We are a small workshop that builds marine equipment to order, one customer at a time. Municipal and harbour crews ask us for a small tethered underwater camera vehicle, to look for pollution, watch sea life and help in searches.

1. Volume is two vehicles a year. Aim for a price under €9,000 each, without tether and surface unit.
2. It works down to 60 m in sea and fresh water at 5 to 30 °C, sealed to IP68. Every sealed body is proved at 1.5 times the pressure at that depth.
3. It runs for two hours on a charge at an average draw of 100 W, and recharges on deck without a sealed body being opened.
4. The pilot gets a live colour picture ahead, with lighting, depth and heading.
5. It goes ahead and astern, up and down, turns on the spot and can be held level. It makes way against a 0.4 m/s current.
6. With power off it rises gently: between 0 and 10 N light in either water. The crew changes the trim with hand tools.
7. One person lifts it over the side: 15 kg at most. It stows in a locker 600 x 600 x 450 mm, the loose tether aside, and stands upright on the bottom or on deck.
8. It takes our tether: three signal strands of 6, 4.5 and 4.5 mm and a 4.5 mm strain cord, in an 18 mm wrap. It is hauled in by this, with up to 250 N, in any direction from straight aft to straight up. The signal strands must not take the pull.
9. The pilot's stop button, or a cut tether, stops every propeller.
10. Propellers are guarded all round, and a guard takes a 50 N knock.
11. A damaged thruster or lamp is exchanged with hand tools, without cutting a cable.

# The design

**What 60 m and a 250 N haul ask for**

Sea water at 60 m presses with 1,025 x 9.81 x 60 = 0.60 MPa, so the proof pressure is 0.9 MPa. The other load cases are the 250 N haul, a 50 N knock at the far rim of a guard, and lifting by hand. A vehicle that hovers weighs what it displaces, so the 15 kg limit also caps its volume at about 15 litres.

**Lift above, weight below**

1. *Separate floats.* One large housing could supply all the lift. The two floats displace about 4 litres, and a 240 mm long housing that took this over would grow from 125 to about 193 mm in diameter. Its end caps would carry 2.4 times the force, and lift and weight would lie at one height. Two 75 mm pipes at 325 mm height, over a housing at 176 mm, keep the vehicle upright.

2. *Leaning side plates.* The plates stand 396 mm apart at the skids and lean in 24°. Upright plates with that stance would put the lift thrusters at 198 + 62 mm from the middle, and the vehicle would be 603 mm wide, too wide for the locker. Leaning, it is about 521 mm.

3. *HDPE plates, 12 mm.* Aluminium of equal stiffness would be 2.8 mm thick, but the pair would weigh about 0.7 kg more in water, which the floats would have to carry. HDPE just floats and needs no coating.

4. *Trim in 1 N steps.* Four stainless bars are bolted through the front saddle. Each weighs 15 cm³ x 7 g/cm³ = 0.105 kg, or 1 N, in water. Going from sea to fresh water costs 12.6 litres x 0.025 = 0.32 kg of lift, so three bars come off. The rear saddle has the same holes. Two steel plugs in the front cross tube help to hold the nose down.

**Six equal thrusters**

5. *Four lift, two drive.* Two lift thrusters amidships would cost less, but could not hold pitch. Four at the corners hold pitch and roll. Two drives 369 mm apart give surge and yaw. All six share one design, apart from the hand of the propellers, which keeps spares and cost down.

6. *Direct drive.* Each brushed 545-size motor gives 0.055 N m at 3,600 rpm, or 20.7 W at the shaft. For 9 N, a 66 mm propeller ideally needs 9^1.5 / √(2 x 1,025 x 0.00342) = 10.2 W. Half the power may go in blades and seals, so no reducer is needed. The two grilles of a duct, the inner 79% and the outer 75% open, take about half the jet's energy again, which leaves 9 / 1.5^(2/3) = 6.9 N. That gives an estimated 28 N of heave, 14 N of surge and 6.9 x 0.369 = 2.5 N m of yaw. At 0.4 m/s, a 0.10 m² front with a drag coefficient of 1 takes about 8 N.

7. *A turned can for each motor.* Stock bilge-pump cartridges are cheap, but not made for 60 m. An anodised aluminium can carries the motor's heat to the sea. A 696 bearing takes the shaft's axial load: 17 N from the sea and 9 N of thrust. Two lip seals follow, with a 2 mm ring between their cases. The sea pushes the outer seal with 0.6 x π/4 x (16² − 6²) = 104 N, and the ring passes this through the inner seal's case to the can.

8. *Guards on three stays.* A 75 mm PVC duct clears the blades by 2.5 mm. In an off-centre knock the worst 2 mm aluminium stay takes about 49 N over 72 mm, held at both ends: 1.8 N m on 18.75 mm³ is 94 MPa, against a yield of 240. An open duct would let a finger reach the blades on deck, so a printed grille closes each end. Its gaps are 7.7 mm at most and the blades turn 20 mm behind it, which is what ISO 13857 asks for slots of 6 to 8 mm. The ribs are 1.2 mm thin, to spare thrust, and 7 mm deep. A 50 N knock on the middle puts 17 N on each of three ribs across, 72 mm long: 0.3 N m on 9.8 mm³ is 31 MPa, against about 48 for the PA12. One rib alone, struck 18 mm from its end, would see 0.68 N m, or 69 MPa; how far hub and rings relieve it has to be worked out.

9. *Printed clamps.* A two-part PA12 clamp grips sleeve and stays. A wedge collar stands each lift thruster upright on its leaning plate, and a flat foot carries each drive.

**Keeping the sea out at this price**

10. *Pressure pipe.* The price aim decides here: housing, floats, sleeves, ducts and cross tubes are all standard PVC pipe. The housing, 125 mm with a 7 mm wall after boring, would buckle at 2E/(1 − ν²) x (t/D)³ = 1.5 MPa even without help from its caps. An aluminium tube adds cost for strength that is not needed.

11. *A rib in each float.* Without one, the 75 x 3.6 mm pipe would buckle near 0.9 MPa, which is the proof pressure. A rib near mid-length raises this to about 1.3 MPa.

12. *Caps.* Each has two 3 mm O-rings squeezed 20%, and three radial screws. The front cap holds a 12 mm acrylic window over a 76 mm port, with about 8 MPa in it at depth. The rear cap is aluminium, because the tray's heat leaves through it.

13. *Bands over rubber.* PVC shrinks with cold and depth, so each housing band has a ribbed liner, squeezed 0.5 mm.

**The pull goes into a cord, the signals slide**

14. The cord's eye lies on an acetal thimble in a fork between the floats. The signal strands slide through a flared bend and hang in a slack loop. A 250 N pull upward, 236 mm behind the front arch bolt with the bolts 96 mm apart, puts 250 x 236/96 = 615 N on the rear one. Counting only the two 3 mm walls of the bend, 33 mm high, the PA12 guide sees 21 MPa, against about 48. The rear arch's 189 mm beam sees at most 29 N m on about 750 mm³, or 39 MPa, against 170.

**Power, stop and leads**

15. The pack holds 11.1 V x 21 Ah = 233 Wh. It charges through a capped socket in the rear cap. The main relay's coil is fed down the tether through the stop button. Each motor driver is limited to 3.5 A.

16. Motor leads lie in open notches in the plates, so each is laid or lifted with both ends fitted. They gather into one loom a side, whose loop lets the tray be drawn out. Potted penetrators stop water that runs along the cores.

**Making**

- Routed HDPE: side plates, housing saddles.
- Turned PVC: pipes, plugs, ribs, bulkhead, front cap; the bezel is milled.
- Turned metal: cans, propeller shafts, rear cap, ballast plugs.
- Turned ABS, acetal and acrylic: motor bases, cord thimble, window.
- Printed PA12 powder: clamps, collars, feet, propellers, duct grilles, tether guide. Two vehicles a year repay no mould.
- Printed ASA: float clips and straps.
- Laser-cut aluminium: stays, bands and tray, which are also bent, and backing rings.
- Sawn and welded 6063 box tube: arches.
- Others: trim bars sawn from stainless steel, battery pad cut from silicone, two circuit boards etched on FR4.
- Bought: motors, bearings, seals, glands, lamps, camera, battery, sensors, relay, fasteners.

**Assembly and service**

1. Weld the arches; cement floats and cross tubes.
2. Build the motor pods: motor, shaft, bearing, motor screws, seals, base. Screw the inner grilles into the ducts, and rivet the ducts to their stays.
3. Fit window, bezel and lamps to the front cap; fit pods, tray and electronics to the rear cap.
4. Close the housing, test it under vacuum, and fit the relief valve.
5. Join plates and saddles; band the housing down; add arches, trim bars and cross tubes.
6. Clamp in the thrusters, fit propellers and outer grilles, clip the leads.
7. Fit guide, floats and tether; trim in a tank.

For a thruster exchange, open its clamp, lift its lead from the notch and clips, take off the other loom's clips, draw the tray, lifting its cap 0.5 mm to pass the rear cross tube, unplug the motor, take the plug housing off its contacts and unscrew the penetrator. For a lamp, undo its nut, slip its lead out through the bezel's slot, and go on alike from its clips.

**Check against the brief**

- Price: not costed; parts and hours have to be summed against €9,000 before release. Pipe stock, one thruster design, brushed direct drive and printed clamps serve it.
- 60 m, IP68 and proof: to be tested. The floats have the least calculated margin against buckling, 1.3 against 0.9 MPa. For 30 °C water, the softer PVC's margin and the heat inside the housing are still to be worked out.
- Two hours at 100 W: met with a new pack at room temperature, 2.3 h. In water at 5 °C it is to be tested, because cold takes some of the capacity. At full thrust, 18 A empties the pack in about 1.2 h.
- Charging with the housing shut: met.
- Picture, light, depth, heading: met, by a colour camera, two 3.6 W lamps, a depth sensor and a compass.
- Movements: met, but nothing thrusts sideways.
- 0.4 m/s: missed with 60 m of tether hanging across the current; for the vehicle alone, to be tested. Tether drag is not counted in the 8 N, the thrust that the grilles cost has to be measured, and the seals drag more at depth. The 18 mm wrap adds 0.5 x 1,025 x 0.4² x 0.018 x 60 = 89 N, half of it on the vehicle, which has 14 − 8 = 6 N to spare. Before release it needs a weight on its own line from the boat, sized to take this drag, with the tether's strain cord clipped to it near the vehicle; how much free tether the drives can then pull along is to be tested. The model lacks this weight and its line, whose sizes have to be worked out. The buyer must accept that the crew hauls this up too, and that with power off the vehicle rises only as far as its free tether lets it.
- 0 to 10 N light: to be tested. At 12.5 kg and an estimated 12.6 litres it is about 4 N light in both waters. The nose rises a few degrees at rest, more in fresh water; the lift thrusters must hold it down.
- 15 kg: met, 12.5 kg estimated.
- Locker: met, 534 mm long over the tether splice, 521 wide, 384 high. It stands on the lower edges of its plates.
- 250 N haul: met upward by calculation. For pulls further aft it is to be tested, because each arch foot has a single bolt; whether this keeps the leg from turning has to be worked out before release.
- Signal strands free of pull: met.
- Stop: met.
- Guarded all round: met, by a duct round each propeller and a grille at both its ends.
- 50 N knock: met by calculation for the duct and the middle of a grille; open for a single rib, which must be thicker if its neighbours don't relieve it enough.
- Exchange without cutting: met, though the housing must be opened and its vacuum test repeated.

design.py (build123d, millimetres) builds the pieces and their assembly, and ends with product, the parts list, where each made piece names the folder of its shop programs. Part 1 of 3:

FILE: design.py
"""Tethered inspection ROV for 60 m: two leaning side plates, a camera housing, two pipe floats and six ducted thrusters."""
from math import acos, atan2, cos, degrees, pi, radians, sin, sqrt, tan

from build123d import *


SIDES = (-1, 1)  # port, starboard; the nose points to -x
BASE = (Align.CENTER, Align.CENTER, Align.MIN)
TOP = (Align.CENTER, Align.CENTER, Align.MAX)
CLEAR = {3: 3.4, 4: 4.5, 5: 5.5, 6: 6.6}  # ISO 273 clearance holes
EDGE = 0.5  # lead-in chamfers
SHEET, BEND_R = 2, 2  # bent aluminium
PRINT_PLAY = 0.6  # on the diameter of printed sockets
CEMENT_PLAY = 0.1  # on the diameter of bored, cemented seats
NUT_POCKET = 8.1  # across flats: an M5 nut is pushed in and stays
BOND_PLAY = 0.03  # on the diameter of bearing seats, for retaining compound

# Side plates: x along the skid, s up the plate
LEAN = 24
PLATE_T, SKID_Y = 12, 198
PLATE_HALF, SKID_HALF, RIDGE_HALF = 202, 142, 125
CHIN_S, NOSE_S, PLATE_H = 42, 156, 205
BROW_X, BROW_S = 175, 178
WINDOW_L, WINDOW_H, WINDOW_S, WINDOW_R = 200, 64, 62, 5
PLATE_CORNER, BROW_CORNER = 15, 40
TUBE_SLOT = (41, 33)

# Thrusters: z along the shaft from the middle of the clamp, x away from the plate
LIFT_X, FRONT_Z, REAR_Z = 172, 110, 96
DRIVE_X, DRIVE_S = 90, 173
STAND_OFF = 62
CLAMP_D, CLAMP_L, CLAMP_GAP = 76, 56, 2
EAR_D, EAR_H, EAR_Y, EAR_Z, EAR_SEAT = 16, 18, 38.5, 17.5, 12
BOLT_SEAT, NUT_SEAT = 16, 12  # from the split
WEB_H, WEB_Y, WEB_R = 10, 41, 20  # the scalloped flange between two ears
STUD_D, STUD_H, STUD_Z = 5, 2.2, 19  # in the saddle's bore, it sets the sleeve's height
BOSS_D, BOSS_END, SOCKET_FLOOR, SCREW_SEAT, HEAD_ROOM = 44, 48, 42, 37, 19
KEY_W, KEY_H = 6, 4
COLLAR_D, TUBE_END, SPIGOT_GAP = 44, 52, 0.5  # the cross tube ends in the collar, and its screw clamps saddle and collar to it
LUG_W, LUG_T, LUG_DROP, LUG_SEAT = 20, 8, 42, 4  # under the collar
FOOT_D, FOOT_T, FOOT_DROP, PEG_D, PEG_L, PEG_X = 70, 4, 10, 8, 8, 22
SLEEVE_D, SLEEVE_BORE, SLEEVE_SEAT, SLEEVE_L = 63, 57, 57.6, 58  # PVC pipe 63 x 3
DUCT_D, DUCT_BORE, DUCT_L, DUCT_Z = 75, 70.6, 58, 90  # PVC pipe 75 x 2.2
GRILLE_D, GRILLE_T, GRILLE_DEPTH, GRILLE_RIB, GRILLE_HUB, GRILLE_RINGS = 74, 2, 5, 1.2, 20, (27.1, 18.2)  # gaps of 7.7 at most, and the blades 20 behind
GRILLE_BOSS, GRILLE_BOSS_Y, GRILLE_SCREW_Z, GRILLE_PILOT_L = (7, 14, 11), 29, 5, 11.5  # the screws stand clear of the stays
STAY_W, STAY_TAIL, STAY_KNEE, STAY_ANGLE, STAY_BEND_R = 10, -42, 35, 7, 5
STAY_TURNS = (0, 120, 240)
NECK_W, NECK_L = 7.5, CLAMP_L + PRINT_PLAY  # where a stay lies in the clamp
RIVET_D, RIVET_HOLE, RIVET_GRIP, RIVET_Z = 3, 3.1, 4.3, (100, 138)
CAN_D, CAN_TOP, CAN_ROUND = 40, 70, 4
CAN_BORE, CAN_TAIL, CAN_GROOVE, CAN_GROOVE_Z = 36, 42, 38.8, (4, 6.8)  # for an O-ring 38 x 2
CAN_THREAD, CAN_PITCH, CAN_THREAD_Z = 45, 1.5, (14, 24)
CAN_POCKET, CAN_POCKET_L, CAN_POCKET_R, CAN_POCKET_TURNS = 8, 27, 13.5, (50, 90, 130)  # lighten the nose from inside
BASE_D, BASE_ROOM, BASE_FLOOR, BASE_RELIEF = SLEEVE_SEAT - CEMENT_PLAY, 38, -20, (10, 13)
BASE_HOLLOW, BASE_LEDGE, SPANNER_HOLE, SPANNER_DEPTH, SPANNER_SPAN = 46, -3, 4, 4, 48
MOTOR_D, MOTOR_L, MOTOR_Z, MOTOR_PILOT, MOTOR_PILOT_H = 35.8, 50, 37, 13, 4.5  # 545-size motor
MOTOR_FLOAT = 0.4  # round its pilot: the motor lines up on the bonded bearing before its screws are tightened
MOTOR_HOLES, MOTOR_SHAFT, MOTOR_SHAFT_L, MOTOR_FLAT, MOTOR_TAG = 25, 3.175, 13, 1.2, 6
MOTOR_SCREW_Z, MOTOR_SCREW_HEAD, ARMATURE_D, ARMATURE_L, ARMATURE_Z = 63, 6, 23, 28, -22
BEARING_BORE, BEARING_D, BEARING_W, BEARING_Z, BEARING_INNER = 6, 15, 5, 53, 8.9  # 696
SEAL_D, SEAL_W, SEAL_Z = 16, 5, (58, 65)  # two lip seals 6 x 16 x 5, lips to the sea, packed with grease between them
BACKING_D, BACKING_BORE = 15.8, 11  # between their steel cases, it carries the sea's 104 N on the outer seal down to the can's shoulder
SLINGER_D, SLINGER_L, SLINGER_GAP, SLINGER_SKIRT, SKIRT_T = 10, 8, 0.5, 18, 1  # the skirt roofs the outer seal
SHAFT_D, SHAFT_END, SHAFT_SHOULDER = BEARING_BORE - BOND_PLAY, 137, 8  # hard chromed to this size where the seals run
TIP_D, TIP_Z, TIP_LEAD_IN = 5, 107, 2  # the seals pass the thread and the pin hole untouched
COUPLING_D, COUPLING_Z, COUPLING_BORE, COUPLING_DEPTH, SET_SCREW_Z = 12, (42, 52), 3.2, 8.5, 46.5
PROP_D, PROP_PITCH, PROP_BLADES, HUB_D, HUB_Z, HUB_L = 66, 35, 3, 15, 110, 17  # about 9 N at the motor's rated torque, and 7 N through the grilles
PIN_D, PIN_L, PIN_Z, NUT_THREAD_Z = 2, 12, 112, 124
BLADE = [(5, 9, 2.8), (12, 10, 2.2), (18, 11, 1.6), (25, 10, 1.3), (30, 8, 1.2), (PROP_D / 2 - 0.3, 5, 1.2)]  # radius, chord, thickness; elliptical, so that it works alike ahead and astern

# Cross tubes
CROSS_D, CROSS_BORE, PLUG_SEAT, PLUG_L, PLUG_THREAD = 32, 27.2, 28, 24, 17  # PVC pipe 32 x 2.4
BALLAST_D, BALLAST_L = 26, 50  # holds the nose down
# A trim bar weighs 1 N in water: all are on in the sea, and three come off for fresh water. The rear saddle has the same holes, for bars or foam.
TRIM_L, TRIM_W, TRIM_T, TRIM_BARS, TRIM_Z, TRIM_SCREW = 120, 25, 5, 4, 100, (48, 106)

# Arches, floats and tether guide
ARCH_X, ARCH_TOP, ARCH_W, ARCH_D, ARCH_WALL, ARCH_R = (-75, 21), 272, 25, 20, 2, 2
RIVNUT_D, RIVNUT_HEAD, RIVNUT_L, RIVNUT_SHANK = 7.1, 8, 12, 5  # M5 rivet nuts
VENT_D, VENT_Y = 4, 17.5  # let the air out of the arches
TOE_S, TOE_L, TOE_H, FOOT_BOLT_S = 127, 42, 8, 144
FLOAT_D, FLOAT_BORE, FLOAT_L, FLOAT_NOSE, FLOAT_Y, FLOAT_Z = 75, 67.8, 465, -272, 56, 325  # PVC pipe 75 x 3.6
FLOAT_SEAT, FLOAT_RECESS, FLOAT_PLUG_T = 69, 8, 10
TAIL_RECESS = 0  # the rear plugs lie flush
RIB_SEAT, RIB_PLAY, RIB_T, RIB_BORE, RIB_X = 68.6, 0.2, 12, 56, -18  # the pipe is bored from its tail to the rib's shoulder
CLIP_W, CLIP_FOOT, CLIP_LEDGE, CLIP_WAIST, CLIP_HORN, CLIP_EAR = 22, 35, 41, 38, 42, 50  # half widths after the first
CLIP_LEDGE_Z, CLIP_EAR_Z, CLIP_H, CLIP_SEAT, CLIP_SCREW_Y, CLIP_PILOT = (11, 15), 57, 66, 10.5, 45, 2.8
PANEL_L, PANEL_W, PANEL_DEPTH = 34, 16, 1  # sunk between two ribs on each flank of a clip
STRAP_T, STRAP_EAR_T, STRAP_GAP = 3, 4, 1
GUIDE_D, GUIDE_BORE, GUIDE_X, GUIDE_RISE, GUIDE_R, GUIDE_TURN = 24, 18, 49, 58, 40, 100
FLARE_R, UPPER_FLARE = 15, 45  # radius and angle of the bell mouth
LOWER_FLARE, LOWER_THROAT = 75, 25
SPINE_W, SPINE_H, SPINE_FOOT = 20, (30, 50, 76), 28  # between the floats, deeper at the rear arch and at the bend
ANCHOR_X, ANCHOR_Z, HORN_R, FORK_W, FORK_L, FORK_POCKET = 140, 54, 10, 10, 19, 2  # behind the mouth, so that the strain cord runs straight for any haul from aft to upright
THIMBLE_D, THIMBLE_ROOT, THIMBLE_W, THIMBLE_GROOVE, THIMBLE_LIP = 32, 23, 9.5, 5, 1  # the cord's spliced eye lies on it at a radius of three diameters
BUSH_D, BUSH_BORE, THIMBLE_PLAY, CORD_D, CORD_EYE_L = 8, 5.3, 0.2, 4.5, 48

# Pressure housing; each cap has z outward from the end of the tube
HULL_D, HULL_BORE, HULL_Z, HULL_NOSE, HULL_L = 125, 110.2, 176, -96, 208  # PVC pipe 125 x 7.4
HULL_SEAT = 111  # bored right through, for the caps and the bulkhead
HULL_MOUTH, HULL_MOUTH_L, HULL_LEAD_IN = 112.4, 9, 5  # the O-rings pass the screw holes untouched
SPIGOT_D, SPIGOT_L, GROOVE_D, GROOVE_W, GROOVE_Z = 110.9, 28, 106.2, 4, (-18.5, -25)  # for O-rings 105 x 3, which are drawn as stretched on
LOCK_D, LOCK_Z, LOCK_TURNS, LOCK_HOLE, LOCK_DEPTH = 4, -6.5, (90, 210, 330), 4.5, 3.5  # the screws' tips are pins in the caps
RIM_R = 59.3  # the middle of the tube's end face
KEY_PIN_D, KEY_PIN_L, KEY_PIN_SEAT, KEY_PIN_TURN = 3, 24, 8, 60  # clocks each cap before its O-rings grip
KEY_PIN_BOND, KEY_PIN_HOLE = 3.05, 3.2  # in the cap and in the tube
JACK_D, JACK_TURNS = 5, (0, 180)  # two M5 screws, run through the rear flange, push the cap off
FRONT_T, FRONT_BORE, PORT_D, PORT_Z = 14, 92, 76, -12
GLASS_D, GLASS_T, GLASS_SEAT = 100, 12, 100.4
GLASS_GROOVE_D, GLASS_GROOVE_H = 88, 2.4  # for an O-ring 85 x 3
BEZEL_T, BEZEL_BORE, BEZEL_PCD, BEZEL_SCREWS, BEZEL_SINK, BEZEL_THREAD = 10, 92, 113, 6, (8, 2.5), 9.6
BEZEL_BEVEL = 2
LAMP_D, LAMP_L, LAMP_Y, LAMP_DROP, LAMP_FLUTES, EAR_BLEND = 36, 27, 82, 6, 12, 5
LAMP_STUD, LAMP_HOLE, LAMP_SLOT = 18, 12.5, 4  # the slot lets a lamp off with its lead
REAR_D, REAR_T, REAR_BORE, REAR_BOSS, REAR_BOSS_T = 129, 8, 98, 52, 13
GLAND_PCD, GLAND_PORTS, GLAND_D, GLAND_PITCH, TETHER_GLAND_D = 80, 11, 12, 1.5, 16  # a socket of 23 across seats on every port
PORT_FLATS, GLAND_HEAD, GLAND_CUP = 15, 16, 12
CHARGE_HEAD, CHARGE_NOSE, CHARGE_PITCH = 6, 8, 1
SADDLE_T, SADDLE_LOW, SADDLE_DROP = 15, 98, 9
BARREL_D, BARREL_HOLE, BARREL_DEPTH, BOLT_DEPTH = 10, 9.9, 18, 28  # M6 barrel nuts across the saddles, pushed in tight so that they stay in line
DOWEL_D, DOWEL_L, DOWEL_S, DOWEL_DEPTH, DOWEL_FIT = 8, 30, 168, 20, 0.1  # tight in the saddle, free in the plate, under the arch leg
BAND_W, BAND_END, BAND_SCREW_Y = 16, 85, 76.5  # screwed down solid on the saddle
LINER_T, LINER_SQUEEZE = 3, 0.5  # ribbed rubber in each band follows the tube as it shrinks with cold and depth
CRADLE_PIN_D, CRADLE_PIN_L, CRADLE_PIN_SEAT, CRADLE_PIN_PLAY = 5, 12, 9, 0.2  # in the front saddle, it places the housing and keeps the camera upright

# Leads pass the plates in open notches and lie in P-clips inside the frame, so each is laid and lifted with both its ends on
LEAD_D, LAMP_LEAD_D, LOOM_D = 4.5, 3, 10.4  # a loom is the four leads of one side
BEND_RATIO, POD_GLAND_L, LEAD_REACH = 3.3, 22, 16  # a bend's radius in diameters; a lead turns for the plate so far from its gland
P_CLIP_W, P_CLIP_T, P_CLIP_ARM, P_CLIP_HOLE, P_CLIP_PILOT, P_CLIP_DEPTH = 9.5, 1, 5, 4, 2.8, 12.5
NOTCH_W, NOTCH_L, NOTCH_END, NOTCH_CLIP = 6, 48, 12, 21  # the last two from where the lead turns onto the inner face
NOTCH_HEADINGS, NOTCH_RUNS = (55, 125, 210), (22, 24, 0)  # front lift, rear lift, drive
RUN_S, RUN_CLIP_X = 101, (-100, 0, 100)  # the front leads run aft over the window and under the saddles
LAMP_LEAD_Y = 89  # over the saddles
# Each loom runs ahead along its plate, inboard along the rear saddle and back to the cap; with its two clips off, this loop lets the tray be drawn out
LOOM_S, LOOM_CLIP_X, LOOM_CLIP_DEPTH, LOOM_DEPTH = 150, 80, 35, 62
LOOM_LAY = [(2.9, 121), (2.9, 225), (2.9, 329), (3.7, 45)]  # front lift, rear lift, drive and lamp lead: radius and angle in the loom
GATHER_X = (121, 131, 120, 124)  # where they turn into it
RISERS = [(152, 78, 135), (166, 70, 125), (159, 69, 130), (152, 67, 139)]  # where they leave it for their ports

# Inside the housing: z from its axis
BULKHEAD_D, BULKHEAD_T, BULKHEAD_X, BULKHEAD_LEAD_IN = HULL_SEAT - 1, 6, -60, 1.5
LEAD_WAY, DRAIN = (20, 38, 12), (22, -42, 8)  # y, z, diameter
BULKHEAD_WAYS = [(-LEAD_WAY[0], *LEAD_WAY[1:]), LEAD_WAY, DRAIN]
TRAY_T, TRAY_BEND_R, TRAY_W, TRAY_X = 3, 3, 100, (-53, 80)
NOSE_TAB_Y, NOSE_TAB_W, NOSE_TAB_H, NOSE_SCREW_Z = 35, 16, 19, 13
TAIL_TAB_Y, TAIL_TAB_W, TAIL_TAB_H, TAIL_SCREW_Z, TAIL_THREAD = 18, 14, 18, -12, 7.2
TIE_SPREAD, TIE_W, TIE_T, TIE_NOTCH = 32, 7.6, 1.4, (9, 2)  # a tie round each layer of cells, in notches of the tray
CELL_D, PACK_L, PACK_X = 18.6, 136, -55  # 18650 cells, five over four, two deep
PAD_L, PAD_W, PAD_T = 132, 62, 2
CAMERA_W, CAMERA_L, LENS_D, LENS_L, CAMERA_SCREW_Z = 30, 18, 14, 10, 11
BOARD_T, BOARD_X, BOARD_HOLE, BOARD_HOLES = 1.6, -6, 3.2, (82, 54)
BOARD_L, DRIVER_W, CONTROL_W, PLUG_NOTCH = 92, 92, 64, (13, 40)
STANDOFF_D, STANDOFF_L, SPACER_L = 4.2, 8, 20
RELAY_AT, FUSE_AT, CONVERTER_AT, CONNECTOR_AT = (71, 18), (70, -18), (65, 41), (68, -36)  # the heavy current stays aft, far from the compass
RELAY_SCREW_X, FUSE_SCREW_X = (-17, 17), (-16, 16)
CHANNEL_X, MOTOR_PLUG_Y, POWER_PLUG, RIBBON_PLUG = (-23, 0, 23), 38, (-40, 0), (40, 0)  # on the boards, whose x points ahead
SOCKETS = {"tether": (-16, 26), "port lamp": (-31, 26), "starboard lamp": (-31, -26), "depth": (12, 26), "compass": (12, -26), "leak": (25, 26),
           "relay": (-20, -26), "converter": (-9, -26), "video": (-1, 26)}  # on the control board

# Worked out
SIN, COS, TAN = sin(radians(LEAN)), cos(radians(LEAN)), tan(radians(LEAN))
SKID_Z = PLATE_T * SIN


def plate_y(z, out=0):
    """Half the width at height z, at a distance out from the plates' outer faces."""
    return SKID_Y - (z - SKID_Z) * TAN + out / COS


def plate_s(z, out=0):
    """How far up the plate height z lies, at a distance out from its outer face."""
    return (z - SKID_Z - out * SIN) / COS


def on_plate(side, x, s, out=0):
    """A frame on a side plate: y up the plate, z out of it."""
    return Location(Plane((x, side * (SKID_Y - s * SIN + out * COS), SKID_Z + s * COS + out * SIN), (-side, 0, 0), (0, side * COS, SIN)))


def lead_notch(x, s, heading, run):
    """A frame in the flat of a side plate, where a lead that comes from over x, s turns onto the inner face; its x points along the lead."""
    return Pos(x, s) * Rot(Z=heading) * Pos(X=run)


def clip_screw(d):
    """From the foot of a P-clip's loop to its screw."""
    return Pos(Y=d / 2 + P_CLIP_T + P_CLIP_ARM)


def cross_length(z):
    return 2 * (plate_y(z) + STAND_OFF - TUBE_END)


CROSSINGS = ((-LIFT_X, FRONT_Z), (LIFT_X, REAR_Z))
PLATE_OUTLINE = [(-SKID_HALF, 0), (SKID_HALF, 0), (PLATE_HALF, CHIN_S), (PLATE_HALF, NOSE_S), (BROW_X, BROW_S), (RIDGE_HALF, PLATE_H),
                 (-RIDGE_HALF / 2, PLATE_H), (-BROW_X, BROW_S), (-PLATE_HALF, NOSE_S), (-PLATE_HALF, CHIN_S)]
PLATE_SLOTS = [(x, plate_s(z, -PLATE_T / 2)) for x, z in CROSSINGS]
PLATE_HOLES = {CLEAR[6]: [(x, FOOT_BOLT_S) for x in ARCH_X] + [(DRIVE_X, DRIVE_S)], CLEAR[5]: [(x, plate_s(z) - LUG_DROP) for x, z in CROSSINGS],
               DOWEL_D + DOWEL_FIT: [(x, DOWEL_S) for x in ARCH_X], PEG_D + PRINT_PLAY: [(DRIVE_X + way * PEG_X, DRIVE_S) for way in SIDES]}
LEAD_TURN = CLAMP_L / 2 + POD_GLAND_L + LEAD_REACH  # from the middle of a clamp
LEAD_TURNS = [(x, plate_s(z) - STAND_OFF * SIN - LEAD_TURN * COS) for x, z in CROSSINGS] + [(DRIVE_X + LEAD_TURN, DRIVE_S)]
NOTCHES = [lead_notch(*at, heading, run) for at, heading, run in zip(LEAD_TURNS, NOTCH_HEADINGS, NOTCH_RUNS)]
LEAD_CLIPS = [notch * Pos(X=NOTCH_CLIP) * Rot(Z=turn) for notch, turn in zip(NOTCHES, (180, 0, 180))] + [Pos(x, RUN_S) for x in RUN_CLIP_X]
LOOM_CLIP = Pos(LOOM_CLIP_X, LOOM_S) * Rot(Z=180)
PLATE_PILOTS = [tuple((at * clip_screw(d)).position)[:2] for d, clips in ((LEAD_D, LEAD_CLIPS), (LOOM_D, [LOOM_CLIP])) for at in clips]
SADDLE_TOP = HULL_Z - SADDLE_DROP
BAND_R = HULL_D / 2 + LINER_T - LINER_SQUEEZE
SADDLE_OUTLINE = [(side * plate_y(z, -PLATE_T), z) for side, z in ((-1, SADDLE_LOW), (1, SADDLE_LOW), (1, SADDLE_TOP), (-1, SADDLE_TOP))]
MITRE = (90 - LEAN) / 2
BEAM_Z = ARCH_TOP - ARCH_D / 2
BEAM_HALF, LEG_L = plate_y(BEAM_Z, ARCH_D / 2), plate_s(BEAM_Z, ARCH_D / 2) - TOE_S
STAY_FOOT_R, STAY_HEAD_R = (SLEEVE_D + SHEET) / 2, (DUCT_D + SHEET) / 2
STAY_SLOPE = (STAY_HEAD_R - STAY_FOOT_R) / sin(radians(STAY_ANGLE))
STAY_LINE = [(STAY_FOOT_R, STAY_TAIL), (STAY_FOOT_R, STAY_KNEE), (STAY_HEAD_R, STAY_KNEE + STAY_SLOPE * cos(radians(STAY_ANGLE))), (STAY_HEAD_R, DUCT_Z + DUCT_L)]
CLAMP_EARS = [(y, z) for y in (-EAR_Y, EAR_Y) for z in (-EAR_Z, EAR_Z)]
BACKING_T = SEAL_Z[1] - SEAL_Z[0] - SEAL_W
HULL_TAIL = HULL_NOSE + HULL_L
PORT_TURNS = [k * 360 / GLAND_PORTS - 90 for k in range(GLAND_PORTS)]
TIE_X = [PACK_X + PACK_L / 2 + way * TIE_SPREAD for way in SIDES]
BASE_TOP, BASE_BOTTOM = CAN_THREAD_Z[1], -CLAMP_L / 2
STANDOFFS = [(BOARD_X + a * BOARD_HOLES[0] / 2, b * BOARD_HOLES[1] / 2) for a in SIDES for b in SIDES]
TRAY_TAPPED = [(at[0] + x, at[1]) for at, ears in ((RELAY_AT, RELAY_SCREW_X), (FUSE_AT, FUSE_SCREW_X)) for x in ears]


def polar(radius, angle):
    return radius * cos(radians(angle)), radius * sin(radians(angle))


def half_section(points):
    """The sketch that a turned piece is revolved from; points are (diameter, z)."""
    with BuildSketch(Plane.XZ, mode=Mode.PRIVATE) as section:
        Polygon(*[(d / 2, z) for d, z in points], align=None)
    return section.sketch


def bent_section(plane, points, thickness, radius):
    """The edge of a bent strip, from the corners of its middle line."""
    with BuildSketch(plane, mode=Mode.PRIVATE) as section:
        with BuildLine():
            FilletPolyline(*points, radius=radius + thickness / 2)
        trace(line_width=thickness)
    return section.sketch


def hexagon(across_flats, z=0):
    with BuildSketch(Plane.XY.offset(z), mode=Mode.PRIVATE) as section:
        RegularPolygon(across_flats / 2, 6, major_radius=False)
    return section.sketch


def pipe_outside(d, length, edge=EDGE):
    return [(d - 2 * edge, 0), (d, edge), (d, length - edge), (d - 2 * edge, length)]


def pipe_mouth(bore):
    return [(bore + 2 * EDGE, 0), (bore, EDGE)]


def pipe_seat(seat, depth, bore):
    """The bored end of a pipe at z = 0, from its mouth inward."""
    return pipe_mouth(seat) + [(seat, depth), (bore, depth)]


def cone_stop(seat, bore, plug, depth):
    """A 45 degree shoulder that stops a chamfered plug at a depth."""
    return [(d, depth - EDGE + (plug - d) / 2) for d in (seat, bore)]


def seated_pipe(d, length, seat, far=None):
    """far is the bore of the other end, if that differs."""
    return pipe_outside(d, length) + [(a, length - z) for a, z in far or seat] + seat[::-1]


def saddle_end(side, s):
    """A plane on the sloping end of a housing saddle, which looks at the plate."""
    at = on_plate(1, 0, s, -PLATE_T).position
    return Plane((side * at.Y, at.Z, 0), (0, 0, 1), (side * COS, SIN, 0))


CROSS_SEAT = pipe_seat(PLUG_SEAT, PLUG_L, CROSS_BORE)
FLOAT_END = pipe_seat(FLOAT_SEAT, FLOAT_RECESS + FLOAT_PLUG_T, FLOAT_BORE)
FLOAT_TAIL = pipe_seat(FLOAT_SEAT, TAIL_RECESS + FLOAT_PLUG_T, RIB_SEAT) + cone_stop(RIB_SEAT, FLOAT_BORE, RIB_SEAT - RIB_PLAY, FLOAT_NOSE + FLOAT_L - RIB_X)
SLEEVE_FOOT = pipe_mouth(SLEEVE_SEAT) + cone_stop(SLEEVE_SEAT, SLEEVE_BORE, BASE_D, BASE_TOP - BASE_BOTTOM)
HULL_END = pipe_mouth(HULL_MOUTH) + [(HULL_MOUTH, HULL_MOUTH_L), (HULL_SEAT, HULL_MOUTH_L + HULL_LEAD_IN)]
TUBE_PLUG_SIDE = pipe_outside(PLUG_SEAT - CEMENT_PLAY, PLUG_L, 0.2)
BALLAST_SIDE = [(d, z + PLUG_L - BALLAST_L) for d, z in pipe_outside(BALLAST_D, BALLAST_L)[:2]] + [(BALLAST_D, 0), (PLUG_SEAT - CEMENT_PLAY, 0)] + TUBE_PLUG_SIDE[2:]
FLOAT_PLUG_SIDE = pipe_outside(FLOAT_SEAT - CEMENT_PLAY, FLOAT_PLUG_T, 0.3)
SADDLE_BOLTS = [plane for side in SIDES for plane in (saddle_end(side, FOOT_BOLT_S), Plane((side * BAND_SCREW_Y, SADDLE_TOP, 0), (0, 0, 1), (0, 1, 0)))]
CRADLE = Plane((0, HULL_Z - HULL_D / 2, 0), z_dir=(0, 1, 0))
LAMP_CLIPS = [Location(Plane((side * LAMP_LEAD_Y, SADDLE_TOP, 0), (0, 0, side), (0, 1, 0))) for side in SIDES]
SADDLE_CLIPS = [Location(Plane(saddle_end(side, LOOM_S).offset(-LOOM_CLIP_DEPTH).origin + (0, 0, SADDLE_T / 2), (COS, side * SIN, 0), (0, 0, 1))) for side in SIDES]
SADDLE_HOLES = ([(Plane(plane.offset(-BARREL_DEPTH).origin + (0, 0, SADDLE_T / 2)), BARREL_HOLE, SADDLE_T) for plane in SADDLE_BOLTS]  # where, diameter, depth
                + [(plane, CLEAR[6], BOLT_DEPTH) for plane in SADDLE_BOLTS]
                + [(saddle_end(side, DOWEL_S), DOWEL_D - DOWEL_FIT, DOWEL_DEPTH) for side in SIDES] + [(CRADLE, CRADLE_PIN_D - DOWEL_FIT, CRADLE_PIN_SEAT)]
                + [(Plane((side * TRIM_SCREW[0], TRIM_SCREW[1], SADDLE_T / 2)), CLEAR[5], SADDLE_T) for side in SIDES]
                + [(Plane(at * clip_screw(LAMP_LEAD_D)), P_CLIP_PILOT, P_CLIP_DEPTH) for at in LAMP_CLIPS] + [(Plane(at * clip_screw(LOOM_D)), P_CLIP_PILOT, SADDLE_T) for at in SADDLE_CLIPS])
TRIM_HOLES = [(side * TRIM_SCREW[0], TRIM_SCREW[1] - TRIM_Z) for side in SIDES]
DUCT_HOLES = [Plane((*polar(DUCT_D / 2, turn), z - DUCT_Z), z_dir=(*polar(1, turn), 0)) for turn in STAY_TURNS for z in RIVET_Z]
GRILLE_HOLES = [Plane((0, side * DUCT_D / 2, z), z_dir=(0, side, 0)) for z in (GRILLE_SCREW_Z, DUCT_L - GRILLE_SCREW_Z) for side in SIDES]
BEZEL_HOLES = [polar(BEZEL_PCD / 2, (k + 0.5) * 360 / BEZEL_SCREWS) for k in range(BEZEL_SCREWS)]
SPIGOT = [(SPIGOT_D - 1.5, -SPIGOT_L), (SPIGOT_D, 1.5 - SPIGOT_L), (SPIGOT_D, 0)]


# ---- Frame

def plate_outline():
    with BuildSketch(mode=Mode.PRIVATE) as outline:
        Polygon(*PLATE_OUTLINE, align=None)
        fillet(vertices().filter_by_position(Axis.Y, 0, CHIN_S + 1) + vertices().group_by(Axis.Y)[-1], PLATE_CORNER)
        fillet(vertices().filter_by_position(Axis.Y, NOSE_S - 1, BROW_S + 1), BROW_CORNER)
    return outline.sketch


def notch_outlines():
    with BuildSketch(mode=Mode.PRIVATE) as slots:
        with Locations(*[notch * Pos(X=NOTCH_END - NOTCH_L / 2) for notch in NOTCHES]):
            SlotOverall(NOTCH_L, NOTCH_W)
    return slots.sketch


def make_side_plate():
    with BuildPart() as plate:
        with BuildSketch():
            add(plate_outline())
            add(notch_outlines(), mode=Mode.SUBTRACT)
            with Locations((0, WINDOW_S)):
                RectangleRounded(WINDOW_L, WINDOW_H, WINDOW_R, mode=Mode.SUBTRACT)
            with Locations(*PLATE_SLOTS):
                SlotOverall(*TUBE_SLOT, rotation=90, mode=Mode.SUBTRACT)
        extrude(amount=PLATE_T)
        for d, places in PLATE_HOLES.items():
            with Locations(*places):
                Hole(d / 2)
        with Locations(*PLATE_PILOTS):
            Hole(P_CLIP_PILOT / 2)
    return plate.part


def make_housing_saddle():
    with BuildPart() as saddle:
        with BuildSketch():
            Polygon(*SADDLE_OUTLINE, align=None)
            with Locations((0, HULL_Z)):
                Circle(HULL_D / 2, mode=Mode.SUBTRACT)
        extrude(amount=SADDLE_T / 2, both=True)
        for plane, d, depth in SADDLE_HOLES:
            with Locations(plane):
                Hole(d / 2, depth)
    return saddle.part


def make_housing_band():
    middle, foot = BAND_R + SHEET / 2, SHEET / 2 - SADDLE_DROP
    with BuildPart() as band:
        with BuildSketch():
            with BuildLine():
                CenterArc((0, 0), middle, 0, 180)
                for side in SIDES:
                    FilletPolyline((side * middle, 0), (side * middle, foot), (side * BAND_END, foot), radius=BEND_R + SHEET / 2)
            trace(line_width=SHEET)
        extrude(amount=BAND_W / 2, both=True)
        with Locations(*[Plane((side * BAND_SCREW_Y, foot, 0), z_dir=(0, 1, 0)) for side in SIDES]):
            Hole(CLEAR[6] / 2, SHEET)
    return band.part


def make_trim_bar():
    with BuildPart() as bar:
        Box(TRIM_L, TRIM_W, TRIM_T, align=BASE)
        with Locations(*TRIM_HOLES):
            Hole(CLEAR[5] / 2)
    return bar.part


def box_tube():
    with BuildSketch(Plane.XZ, mode=Mode.PRIVATE) as section:
        RectangleRounded(ARCH_W, ARCH_D, ARCH_R)
        Rectangle(ARCH_W - 2 * ARCH_WALL, ARCH_D - 2 * ARCH_WALL, mode=Mode.SUBTRACT)
    return section.sketch


def make_arch_leg():
    """Box tube along y from its toe, which is cut open for the foot bolt."""
    with BuildPart() as leg:
        extrude(box_tube(), LEG_L + ARCH_D, dir=(0, 1, 0))
        split(bisect_by=Plane((0, LEG_L, 0), z_dir=(0, *polar(1, -MITRE))), keep=Keep.BOTTOM)
        with Locations((0, 0, TOE_H - ARCH_D / 2)):
            Box(ARCH_W, 2 * TOE_L, ARCH_D, align=BASE, mode=Mode.SUBTRACT)
        with Locations((0, FOOT_BOLT_S - TOE_S)):
            Hole(CLEAR[6] / 2)
    return leg.part


def make_arch_beam():
    with BuildPart() as beam:
        extrude(box_tube(), BEAM_HALF + ARCH_D, both=True)
        for side in SIDES:
            split(bisect_by=Plane((0, side * BEAM_HALF, 0), z_dir=(0, side * cos(radians(MITRE)), -sin(radians(MITRE)))), keep=Keep.BOTTOM)
        with Locations((0, 0, ARCH_D / 2)):
            with GridLocations(0, FLOAT_Y, 1, 3):
                CounterSinkHole(RIVNUT_D / 2, RIVNUT_HEAD / 2, 2 * ARCH_WALL, 90)
            with GridLocations(0, 2 * VENT_Y, 1, 2):
                Hole(VENT_D / 2, 2 * ARCH_WALL)
    return beam.part


def cross_tube(z):
    with BuildPart() as tube:
        revolve(half_section(seated_pipe(CROSS_D, cross_length(z), CROSS_SEAT)), Axis.Z)
    return tube.part


def make_front_tube():
    return cross_tube(FRONT_Z)


def make_rear_tube():
    return cross_tube(REAR_Z)


def tube_plug(side):
    with BuildPart() as plug:
        revolve(half_section([(0, side[0][1]), *side, (0, PLUG_L)]), Axis.Z)
        with Locations((0, 0, PLUG_L)):
            Hole(6 / 2, PLUG_THREAD)
    return plug.part


def make_tube_plug():
    return tube_plug(TUBE_PLUG_SIDE)


def make_ballast_plug():
    return tube_plug(BALLAST_SIDE)


# ---- Thruster mounts

def facing_plate(distance):
    """A plane square to the clamp's boss, that looks toward the plate."""
    return Plane((-distance, 0, 0), (0, 1, 0), (-1, 0, 0))


def clamp_half(way):
    """Half a ring with four ears, on the +x or the -x side of the split."""
    with BuildPart(mode=Mode.PRIVATE) as half:
        Cylinder(CLAMP_D / 2, CLAMP_L)
        chamfer(edges().filter_by(GeomType.CIRCLE), 1)
        with BuildSketch(Plane.YZ):
            with Locations(*CLAMP_EARS):
                Circle(EAR_D / 2)
            with GridLocations(0, 2 * EAR_Z, 1, 2):
                Rectangle(2 * EAR_Y, EAR_D)
        extrude(amount=way * EAR_H)
        with BuildSketch(Plane.YZ):
            Rectangle(2 * EAR_Y + 2 * EAR_D / 3, 2 * EAR_Z)
            with GridLocations(2 * (WEB_Y + WEB_R), 0, 2, 1):
                Circle(WEB_R, mode=Mode.SUBTRACT)
        extrude(amount=way * WEB_H)
        if way < 0:
            with BuildSketch(facing_plate(0)):
                Circle(BOSS_D / 2)
            extrude(amount=BOSS_END)
        split(bisect_by=Plane.YZ.offset(way * CLAMP_GAP / 2), keep=Keep.TOP if way > 0 else Keep.BOTTOM)
        with BuildSketch():
            Circle(SLEEVE_D / 2)
            with PolarLocations(SLEEVE_D / 2, len(STAY_TURNS)):
                Rectangle(2 * SHEET, NECK_W + PRINT_PLAY)
            if way < 0:  # lets two stays drop straight in
                lip = Vector(SLEEVE_D / 2 + SHEET, -(NECK_W + PRINT_PLAY) / 2).rotate(Axis.Z, STAY_TURNS[1])
                Rectangle(-lip.X, 2 * lip.Y, align=(Align.MAX, Align.CENTER))
        extrude(amount=CLAMP_L, both=True, mode=Mode.SUBTRACT)
        with Locations(*[Plane((way * CLAMP_D / 2, y, z), z_dir=(way, 0, 0)) for y, z in CLAMP_EARS]):
            CounterBoreHole(CLEAR[5] / 2, EAR_SEAT / 2, CLAMP_D / 2 - BOLT_SEAT, CLAMP_D)
    return half.part


def make_clamp_cap():
    with BuildPart() as cap:
        add(clamp_half(1))
    return cap.part


def make_clamp_saddle():
    with BuildPart() as saddle:
        add(clamp_half(-1))
        with Locations(facing_plate(BOSS_END)):
            Hole((CROSS_D + PRINT_PLAY) / 2, BOSS_END - SOCKET_FLOOR)
            Cone(CROSS_D / 2, CROSS_D / 2 + 1, 1, align=TOP, mode=Mode.SUBTRACT)
            Box(BOSS_D, KEY_W + PRINT_PLAY, 2 * KEY_H + PRINT_PLAY, mode=Mode.SUBTRACT)
        with Locations(Plane.YZ):
            CounterBoreHole(CLEAR[6] / 2, HEAD_ROOM / 2, SCREW_SEAT, BOSS_END)
        with BuildSketch(facing_plate(NUT_SEAT)):
            with Locations(*CLAMP_EARS):
                add(hexagon(NUT_POCKET))
        extrude(amount=EAR_H - NUT_SEAT, mode=Mode.SUBTRACT)
        with Locations(Plane((STUD_H - SLEEVE_D / 2, 0, STUD_Z), z_dir=(1, 0, 0))):
            Cylinder(STUD_D / 2, 2 * STUD_H, align=TOP)
    return saddle.part


def keys():
    """The bar that clocks a clamp saddle."""
    with BuildSketch(facing_plate(BOSS_END), mode=Mode.PRIVATE) as lugs:
        Rectangle(BOSS_D - 1, KEY_W)
    return lugs.sketch


LUG = Plane((-STAND_OFF, 0, 0), (0, 1, 0), (COS, 0, SIN)).location * Pos(Y=-LUG_DROP)


def make_wedge_collar():
    """Stands a lift thruster upright on the leaning plate; its lug is bolted to the plate, and the cross tube ends in its socket."""
    with BuildPart() as collar:
        with Locations(facing_plate(BOSS_END)):
            Cylinder(COLLAR_D / 2, COLLAR_D, align=BASE)
        split(bisect_by=Plane(LUG))
        with BuildSketch(Plane(LUG)):
            with Locations((0, LUG_DROP / 2)):
                SlotCenterToCenter(LUG_DROP, LUG_W, rotation=90)
        extrude(amount=LUG_T)
        with Locations(facing_plate(BOSS_END)):
            Cylinder(BOSS_D / 2 + PRINT_PLAY, LUG_DROP, align=TOP, mode=Mode.SUBTRACT)
            Cylinder(CROSS_D / 2, BOSS_END - SOCKET_FLOOR - SPIGOT_GAP, align=TOP)
        extrude(keys(), KEY_H, dir=(1, 0, 0))
        with Locations(facing_plate(TUBE_END + COLLAR_D / 2)):
            CounterBoreHole(CLEAR[6] / 2, (CROSS_D + PRINT_PLAY) / 2, COLLAR_D / 2, COLLAR_D)
        with Locations(LUG):
            Hole(CLEAR[5] / 2, LUG_T)
        with BuildSketch(Plane(LUG).offset(LUG_SEAT)):
            add(hexagon(NUT_POCKET))
        extrude(amount=LUG_T - LUG_SEAT, mode=Mode.SUBTRACT)
    return collar.part


def make_drive_foot():
    with BuildPart() as foot:
        with Locations(facing_plate(STAND_OFF)):
            with Locations((-FOOT_DROP, 0)):
                Cylinder(FOOT_D / 2, FOOT_T, align=TOP)
            Cylinder(BOSS_D / 2, STAND_OFF - BOSS_END, align=TOP)
            Cylinder(CROSS_D / 2, STAND_OFF - SOCKET_FLOOR, align=TOP)
            with GridLocations(0, 2 * PEG_X, 1, 2):
                Cylinder(PEG_D / 2, PEG_L, align=BASE)
        chamfer(faces().filter_by(Axis.X).group_by(Axis.X)[0].edges(), EDGE)
        extrude(keys(), KEY_H, dir=(1, 0, 0))
        with Locations(facing_plate(STAND_OFF)):
            Hole(CLEAR[6] / 2)
    return foot.part


# ---- Thrusters

def plain_pipe(d, bore, length):
    with BuildPart() as pipe:
        revolve(half_section(seated_pipe(d, length, pipe_mouth(bore))), Axis.Z)
    return pipe.part


STUD_HOLE = Plane((-SLEEVE_D / 2, 0, STUD_Z - BASE_BOTTOM), z_dir=(-1, 0, 0))


def make_motor_sleeve():
    with BuildPart() as sleeve:
        revolve(half_section(seated_pipe(SLEEVE_D, SLEEVE_L, SLEEVE_FOOT, pipe_mouth(SLEEVE_BORE))), Axis.Z)
        with Locations(STUD_HOLE):
            Hole((STUD_D + PRINT_PLAY) / 2, SLEEVE_D - SLEEVE_BORE)
    return sleeve.part


def make_duct():
    with BuildPart() as duct:
        add(plain_pipe(DUCT_D, DUCT_BORE, DUCT_L))
        with Locations(*DUCT_HOLES):
            Hole(RIVET_HOLE / 2, RIVET_GRIP)
        with Locations(*GRILLE_HOLES):
            Hole(4 / 2, RIVET_GRIP)
    return duct.part


def grille(bore=0):
    """Keeps fingers off the blades. Its flange lies on the duct's end, at z = 0, and z points out of the duct."""
    inside_d = DUCT_BORE - PRINT_PLAY
    with BuildPart() as guard:
        with BuildSketch(Plane.XY.offset(-GRILLE_DEPTH)):
            for radius in GRILLE_RINGS:
                Circle(radius + GRILLE_RIB / 2)
                Circle(radius - GRILLE_RIB / 2, mode=Mode.SUBTRACT)
            Circle(GRILLE_HUB / 2)
            with PolarLocations(0, 3, start_angle=30, angular_range=180):
                Rectangle(GRILLE_D - 1, GRILLE_RIB)
        extrude(amount=GRILLE_DEPTH + GRILLE_T)
        with Locations((0, 0, GRILLE_T)), GridLocations(0, 2 * GRILLE_BOSS_Y, 1, 2):
            Box(*GRILLE_BOSS, align=TOP)
        with BuildSketch():
            Circle(GRILLE_D / 2)
            Circle(DUCT_BORE / 2, mode=Mode.SUBTRACT)
        extrude(amount=GRILLE_T)
        with BuildSketch():
            Circle(DUCT_D / 2)
            Circle(inside_d / 2, mode=Mode.SUBTRACT)
        extrude(amount=GRILLE_T - GRILLE_BOSS[2], mode=Mode.SUBTRACT)  # room for the duct's wall
        with Locations(*[Plane((0, side * inside_d / 2, -GRILLE_SCREW_Z), z_dir=(0, side, 0)) for side in SIDES]):
            Hole(CLIP_PILOT / 2, GRILLE_PILOT_L)
        if bore:
            Hole(bore / 2)
    return guard.part


def make_inner_grille():
    return grille(PIN_L + 1)  # passes over the shaft with its drive pin in


def make_outer_grille():
    return grille()


def make_duct_stay():
    with BuildPart() as stay:
        extrude(bent_section(Plane.XZ, STAY_LINE, SHEET, STAY_BEND_R), STAY_W / 2, both=True)
        with Locations((STAY_FOOT_R, 0, 0)), GridLocations(0, STAY_W + NECK_W, 1, 2):
            Box(2 * SHEET, STAY_W, NECK_L, mode=Mode.SUBTRACT)
        with Locations(*[Plane((STAY_HEAD_R, 0, z), z_dir=(1, 0, 0)) for z in RIVET_Z]):
            Hole(RIVET_HOLE / 2, SHEET)
    return stay.part


CAN_TAIL_SIDE = [(CAN_TAIL - 1.1, 0), (CAN_TAIL - 0.1, 1.5), (CAN_TAIL - 0.1, CAN_THREAD_Z[0]), (CAN_THREAD - 2, CAN_THREAD_Z[0]), (CAN_THREAD, CAN_THREAD_Z[0] + 1)]
CAN_NOSE_BORE = [(SEAL_D + 2 * EDGE, CAN_TOP), (SEAL_D, CAN_TOP - EDGE), (SEAL_D, SEAL_Z[0]), (BEARING_D + BOND_PLAY, SEAL_Z[0]), (BEARING_D + BOND_PLAY, BEARING_Z),
                 (MOTOR_PILOT + MOTOR_FLOAT, BEARING_Z), (MOTOR_PILOT + MOTOR_FLOAT, MOTOR_Z)]
CAN_POCKETS = [Plane((*polar(CAN_POCKET_R, side * turn), MOTOR_Z), z_dir=(0, 0, -1)) for side in SIDES for turn in CAN_POCKET_TURNS]
CAN_MOTOR_BORE = [(CAN_BORE + 2 * EDGE, 0), (CAN_BORE, EDGE), (CAN_BORE, MOTOR_Z)]


def make_motor_can():
    with BuildPart() as can:
        outside = CAN_TAIL_SIDE + [(CAN_THREAD, CAN_THREAD_Z[1]), (CAN_D, CAN_THREAD_Z[1]), (CAN_D, CAN_TOP)]
        revolve(half_section(outside + CAN_NOSE_BORE + CAN_MOTOR_BORE[::-1]), Axis.Z)
        fillet(faces().sort_by(Axis.Z)[-1].outer_wire().edges(), CAN_ROUND)
        revolve(half_section([(d, z) for d, way in ((CAN_GROOVE, 1), (CAN_THREAD, -1)) for z in CAN_GROOVE_Z[::way]]), Axis.Z, mode=Mode.SUBTRACT)
        with Locations((0, 0, CAN_TOP)), GridLocations(MOTOR_HOLES, 0, 2, 1):
            CounterBoreHole(CLEAR[3] / 2, MOTOR_SCREW_HEAD / 2, CAN_TOP - MOTOR_SCREW_Z, CAN_TOP - MOTOR_Z)  # a pin spanner fits above the screws
        with Locations(*CAN_POCKETS):
            Hole(CAN_POCKET / 2, CAN_POCKET_L)
    return can.part


def make_backing_ring():
    """Stands on the inner seal's case, clear of its lip; the outer seal is pressed home against it, flush with the nose."""
    with BuildPart() as backing:
        with BuildSketch():
            Circle(BACKING_D / 2)
            Circle(BACKING_BORE / 2, mode=Mode.SUBTRACT)
        extrude(amount=BACKING_T)
    return backing.part


BASE_SEAL_BORE = [(CAN_TAIL + 1, BASE_RELIEF[0]), (CAN_TAIL, BASE_RELIEF[0] - 1.5), (CAN_TAIL, 0), (BASE_ROOM, 0), (BASE_ROOM, BASE_LEDGE)]
SPANNER_HOLES = [Plane((0, side * SPANNER_SPAN / 2, BASE_BOTTOM), z_dir=(0, 0, -1)) for side in SIDES]


def make_motor_base():
    with BuildPart() as base:
        outside = [(d, z + BASE_BOTTOM) for d, z in pipe_outside(BASE_D, BASE_TOP - BASE_BOTTOM)]
        thread = [(CAN_THREAD, BASE_TOP), (CAN_THREAD, BASE_RELIEF[1]), (CAN_THREAD + 0.4, BASE_RELIEF[1]), (CAN_THREAD + 0.4, BASE_RELIEF[0])]
        hollow = [(BASE_HOLLOW, BASE_LEDGE), (BASE_HOLLOW, BASE_FLOOR), (GLAND_D, BASE_FLOOR), (GLAND_D, BASE_BOTTOM)]
        revolve(half_section(outside + thread + BASE_SEAL_BORE + hollow), Axis.Z)
        with Locations(*SPANNER_HOLES):
            Hole(SPANNER_HOLE / 2, SPANNER_DEPTH)
    return base.part


SHAFT_SIDE = [(TIP_D - 2 * EDGE, SHAFT_END), (TIP_D, SHAFT_END - EDGE), (TIP_D, TIP_Z), (SHAFT_D, TIP_Z - TIP_LEAD_IN), (SHAFT_D, BEARING_Z), (SHAFT_SHOULDER, BEARING_Z),
              (SHAFT_SHOULDER, COUPLING_Z[1]), (COUPLING_D, COUPLING_Z[1]), (COUPLING_D, COUPLING_Z[0])]


def make_propeller_shaft():
    with BuildPart() as shaft:
        revolve(half_section([(0, SHAFT_END), *SHAFT_SIDE, (0, COUPLING_Z[0])]), Axis.Z)
        with Locations((0, 0, COUPLING_Z[0])):
            Hole(COUPLING_BORE / 2, COUPLING_DEPTH)
        with Locations(Plane((COUPLING_D / 2, 0, SET_SCREW_Z), z_dir=(1, 0, 0))):
            Hole(3 / 2, COUPLING_D / 2)
        with Locations(Plane((0, 0, PIN_Z), z_dir=(1, 0, 0))):
            Hole(PIN_D / 2)
    return shaft.part


def propeller(hand):
    with BuildPart(mode=Mode.PRIVATE) as blade:
        for radius, chord, thickness in BLADE:
            with BuildSketch(Plane.YZ.offset(radius)):
                Ellipse(chord / 2, thickness / 2, rotation=degrees(atan2(PROP_PITCH, 2 * pi * radius)))
        loft()
    with BuildPart() as screw:
        Cylinder(HUB_D / 2, HUB_L, align=BASE)
        fillet(edges().filter_by(GeomType.CIRCLE).sort_by(Axis.Z)[-1], 2)
        with Locations(Pos(Z=HUB_L / 2 + 1) * Rot(Z=180 / PROP_BLADES)), PolarLocations(0, PROP_BLADES):
            add(blade.part)
        with Locations(Plane.XY.reverse()):
            CounterSinkHole((TIP_D + 0.3) / 2, TIP_D / 2 + 0.6, HUB_L, 90)
        Box(PIN_L + 0.6, PIN_D + 0.3, 2 * (PIN_Z - HUB_Z) + PIN_D, mode=Mode.SUBTRACT)
        if hand < 0:
            mirror(about=Plane.XZ, mode=Mode.REPLACE)
    return screw.part


def make_right_propeller():
    return propeller(1)


def make_left_propeller():
    return propeller(-1)


# ---- Floats and tether guide

def make_float_tube():
    with BuildPart() as tube:
        revolve(half_section(seated_pipe(FLOAT_D, FLOAT_L, FLOAT_END, FLOAT_TAIL)), Axis.Z)
    return tube.part


def make_float_plug():
    with BuildPart() as plug:
        revolve(half_section([(0, 0), *FLOAT_PLUG_SIDE, (0, FLOAT_PLUG_T)]), Axis.Z)
    return plug.part


def make_float_rib():
    """Keeps the pipe round at depth. It slides dry to its shoulder, and thin cement is run in round its chamfer."""
    return plain_pipe(RIB_SEAT - RIB_PLAY, RIB_BORE, RIB_T)


CLIP_AXIS = FLOAT_Z - ARCH_TOP
CLIP_FLANKS = [Plane((side * (CLIP_WAIST + CLIP_HORN) / 2, (CLIP_LEDGE_Z[1] + CLIP_EAR_Z) / 2, 0), (0, 0, 1), (side * (CLIP_EAR_Z - CLIP_LEDGE_Z[1]), CLIP_WAIST - CLIP_HORN, 0)) for side in SIDES]


def make_float_clip():
    side = [(CLIP_FOOT, 0), (CLIP_FOOT, CLIP_LEDGE_Z[0]), (CLIP_LEDGE, CLIP_LEDGE_Z[0]), (CLIP_LEDGE, CLIP_LEDGE_Z[1]), (CLIP_WAIST, CLIP_LEDGE_Z[1]),
            (CLIP_HORN, CLIP_EAR_Z), (CLIP_EAR, CLIP_EAR_Z), (CLIP_EAR, CLIP_H)]
    with BuildPart() as clip:
        with BuildSketch():
            Polygon(*side, *[(-x, y) for x, y in side[::-1]], align=None)
            with Locations((0, CLIP_AXIS + FLOAT_D / 2)):
                SlotCenterToCenter(FLOAT_D, FLOAT_D, rotation=90, mode=Mode.SUBTRACT)
        extrude(amount=CLIP_W / 2, both=True)
        with BuildSketch(*CLIP_FLANKS):
            Rectangle(PANEL_W, PANEL_L)
        extrude(amount=-PANEL_DEPTH, taper=45, mode=Mode.SUBTRACT)
        with Locations(Plane((0, CLIP_H, 0), (1, 0, 0), (0, 1, 0))):
            CounterBoreHole(CLEAR[5] / 2, EAR_SEAT / 2, CLIP_H - CLIP_SEAT, CLIP_H)
            with GridLocations(2 * CLIP_SCREW_Y, 0, 2, 1):
                Hole(CLIP_PILOT / 2, CLIP_H - CLIP_EAR_Z + 4)
    return clip.part


def make_clip_strap():
    ear = CLIP_H + STRAP_GAP
    with BuildPart() as strap:
        with BuildSketch():
            with Locations((0, CLIP_AXIS)):
                Circle(FLOAT_D / 2 + STRAP_T)
            with Locations((0, ear)):
                Rectangle(2 * CLIP_EAR, CLIP_H, align=(Align.CENTER, Align.MAX), mode=Mode.SUBTRACT)
                Rectangle(2 * CLIP_EAR, STRAP_EAR_T, align=(Align.CENTER, Align.MIN))
            with Locations((0, CLIP_AXIS)):
                Circle(FLOAT_D / 2, mode=Mode.SUBTRACT)
        extrude(amount=CLIP_W / 2, both=True)
        with Locations(Plane((0, ear, 0), (1, 0, 0), (0, 1, 0))), GridLocations(2 * CLIP_SCREW_Y, 0, 2, 1):
            Hole(4 / 2, 2 * STRAP_EAR_T)
    return strap.part


GUIDE_BEND = Pos(GUIDE_X + GUIDE_R, 0, GUIDE_RISE)
UPPER_MOUTH = GUIDE_BEND * Rot(Y=GUIDE_TURN) * Pos(X=-GUIDE_R)  # at the throat, z out of the mouth
LOWER_MOUTH = Pos(GUIDE_X, 0, LOWER_THROAT) * Rot(X=180)
ANCHOR = Pos(ANCHOR_X, 0, ANCHOR_Z) * Rot(X=-90)  # z along the thimble's bolt
GUIDE_WALL = (GUIDE_D - GUIDE_BORE) / 2


def flare_point(depth, angle):
    """A point in the section of a bell mouth, so deep in its wall."""
    return Vector(GUIDE_BORE / 2 + FLARE_R, 0) + Vector(polar(FLARE_R - depth, 180 - angle))


def flare(angle):
    """A bell mouth with a round lip, from its throat on z = 0."""
    with BuildPart(mode=Mode.PRIVATE) as bell:
        with BuildSketch(Plane.XZ):
            with BuildLine():
                inner, _ = [RadiusArc(flare_point(depth, 0), flare_point(depth, angle), FLARE_R - depth) for depth in (0, GUIDE_WALL)]
                TangentArc(flare_point(0, angle), flare_point(GUIDE_WALL, angle), tangent=inner % 1)
                Line(flare_point(0, 0), flare_point(GUIDE_WALL, 0))
            make_face()
        revolve(axis=Axis.Z)
    return bell.part

def make_tether_guide():
    """Its spine is screwed to both arches, and its horn takes the strain cord; only the signal strands, which slide freely, go through the bend."""
    front, lip = ARCH_X[0] - ARCH_X[1], flare_point(GUIDE_WALL / 2, LOWER_FLARE)
    with BuildPart() as guide:
        with BuildLine(Plane.XZ) as way:
            Line((GUIDE_X, LOWER_THROAT), (GUIDE_X, GUIDE_RISE))
            CenterArc((GUIDE_X + GUIDE_R, GUIDE_RISE), GUIDE_R, 180, -GUIDE_TURN)
        with BuildSketch(Plane.XZ):
            Polygon((front - ARCH_W / 2, 0), (ARCH_W / 2, 0), (GUIDE_X, LOWER_THROAT + GUIDE_WALL),
                    (ANCHOR_X, ANCHOR_Z - HORN_R), (ANCHOR_X, ANCHOR_Z + HORN_R), (GUIDE_X + GUIDE_WALL, SPINE_H[2]), (ARCH_W / 2, SPINE_H[1]), (front - ARCH_W / 2, SPINE_H[0]), align=None)
            with Locations((ANCHOR_X, ANCHOR_Z)):
                Circle(HORN_R)
        extrude(amount=SPINE_W / 2, both=True)
        with Locations((front, 0), (0, 0)):
            Box(ARCH_W, SPINE_FOOT, CLIP_SEAT, align=BASE)
        with BuildSketch(Plane(LOWER_MOUTH * Plane.XZ.location)):
            with BuildLine():
                RadiusArc(flare_point(GUIDE_WALL / 2, 0), lip, FLARE_R - GUIDE_WALL / 2)
                Polyline(lip, (lip.X, LOWER_THROAT), (0, LOWER_THROAT), (0, 0), flare_point(GUIDE_WALL / 2, 0))
            make_face()
        revolve(axis=Axis((GUIDE_X, 0, 0), (0, 0, 1)), mode=Mode.SUBTRACT)  # room for the lower bell
        for d, mode in ((GUIDE_D, Mode.ADD), (GUIDE_BORE, Mode.SUBTRACT)):
            with BuildSketch(Plane.XY.offset(LOWER_THROAT)):
                with Locations((GUIDE_X, 0)):
                    Circle(d / 2)
            sweep(path=way.wire(), mode=mode)
        for mouth, angle in ((UPPER_MOUTH, UPPER_FLARE), (LOWER_MOUTH, LOWER_FLARE)):
            with Locations(mouth):
                add(flare(angle))
        with Locations(ANCHOR):
            Box(2 * FORK_L, THIMBLE_D, FORK_W, mode=Mode.SUBTRACT)
            Hole(CLEAR[5] / 2)
        with BuildSketch(Plane(ANCHOR).offset(SPINE_W / 2)):
            add(hexagon(NUT_POCKET))
        extrude(amount=-FORK_POCKET, mode=Mode.SUBTRACT)
        for x, d in ((0, CLEAR[5]), (front, CLEAR[6])):  # the wider hole takes up the arches' spacing
            with Locations((x, 0, GUIDE_RISE)):
                CounterBoreHole(d / 2, EAR_SEAT / 2, GUIDE_RISE - CLIP_SEAT, GUIDE_RISE)
    return guide.part


THIMBLE_SIDE = pipe_outside(THIMBLE_D, THIMBLE_W)


def make_cord_thimble():
    """Turns on its bush as the pull swings, so that the cord never slides."""
    with BuildPart() as thimble:
        revolve(half_section([(BUSH_D + THIMBLE_PLAY, 0), *THIMBLE_SIDE, (BUSH_D + THIMBLE_PLAY, THIMBLE_W)]), Axis.Z)
        with BuildSketch(Plane.XZ):
            with Locations((THIMBLE_D / 2, THIMBLE_W / 2)):
                SlotOverall(THIMBLE_D - THIMBLE_ROOT, THIMBLE_GROOVE)
        revolve(axis=Axis.Z, mode=Mode.SUBTRACT)
        fillet(edges().filter_by(GeomType.CIRCLE).group_by(SortBy.RADIUS)[-1].sort_by(Axis.Z)[1:-1], THIMBLE_LIP)
    return thimble.part


# ---- Pressure housing

def radial(diameter, z):
    """Where the three lock screws of a cap stand."""
    return [Plane((*polar(diameter / 2, turn), z), z_dir=(*polar(1, turn), 0)) for turn in LOCK_TURNS]


KEY_PIN = Plane((*polar(RIM_R, KEY_PIN_TURN), 0), z_dir=(0, 0, -1))
KEY_PIN_WAYS = [Plane((*polar(RIM_R, 180 - KEY_PIN_TURN), 0), z_dir=(0, 0, -1)), Plane((*polar(RIM_R, KEY_PIN_TURN), HULL_L))]
KEY_PIN_DEPTH = KEY_PIN_L - KEY_PIN_SEAT + 1
CRADLE_PIN_WAY = Plane((0, -HULL_D / 2, ARCH_X[0] - HULL_NOSE), z_dir=(0, -1, 0))
CRADLE_PIN_DEPTH = CRADLE_PIN_L - CRADLE_PIN_SEAT + CRADLE_PIN_PLAY


def make_housing_tube():
    with BuildPart() as tube:
        revolve(half_section(seated_pipe(HULL_D, HULL_L, HULL_END)), Axis.Z)
        with Locations(*radial(HULL_D, -LOCK_Z), *radial(HULL_D, HULL_L + LOCK_Z)):
            Hole(LOCK_D / 2, HULL_D - HULL_SEAT)
        with Locations(*KEY_PIN_WAYS):
            Hole(KEY_PIN_HOLE / 2, KEY_PIN_DEPTH)
        with Locations(CRADLE_PIN_WAY):
            Hole((CRADLE_PIN_D + CRADLE_PIN_PLAY) / 2, CRADLE_PIN_DEPTH)
    return tube.part


def end_cap(rest):
    """A spigot with two seal grooves, three lock pockets and a seat for the key pin; rest is the remaining half section."""
    with BuildPart(mode=Mode.PRIVATE) as cap:
        revolve(half_section(SPIGOT + rest), Axis.Z)
        for z in GROOVE_Z:
            revolve(half_section([(GROOVE_D, z), (HULL_D, z), (HULL_D, z + GROOVE_W), (GROOVE_D, z + GROOVE_W)]), Axis.Z, mode=Mode.SUBTRACT)
        with Locations(*radial(SPIGOT_D, LOCK_Z)):
            Hole(LOCK_HOLE / 2, LOCK_DEPTH)
        with Locations(KEY_PIN):
            Hole(KEY_PIN_BOND / 2, KEY_PIN_SEAT)
    return cap.part


GLASS_Z = FRONT_T - GLASS_T
FRONT_RECESS = [(GLASS_SEAT + 2 * EDGE, FRONT_T), (GLASS_SEAT, FRONT_T - EDGE), (GLASS_SEAT, GLASS_Z), (PORT_D, GLASS_Z), (PORT_D, PORT_Z)]
FRONT_ROOM = [(FRONT_BORE, -SPIGOT_L), (FRONT_BORE, PORT_Z)]
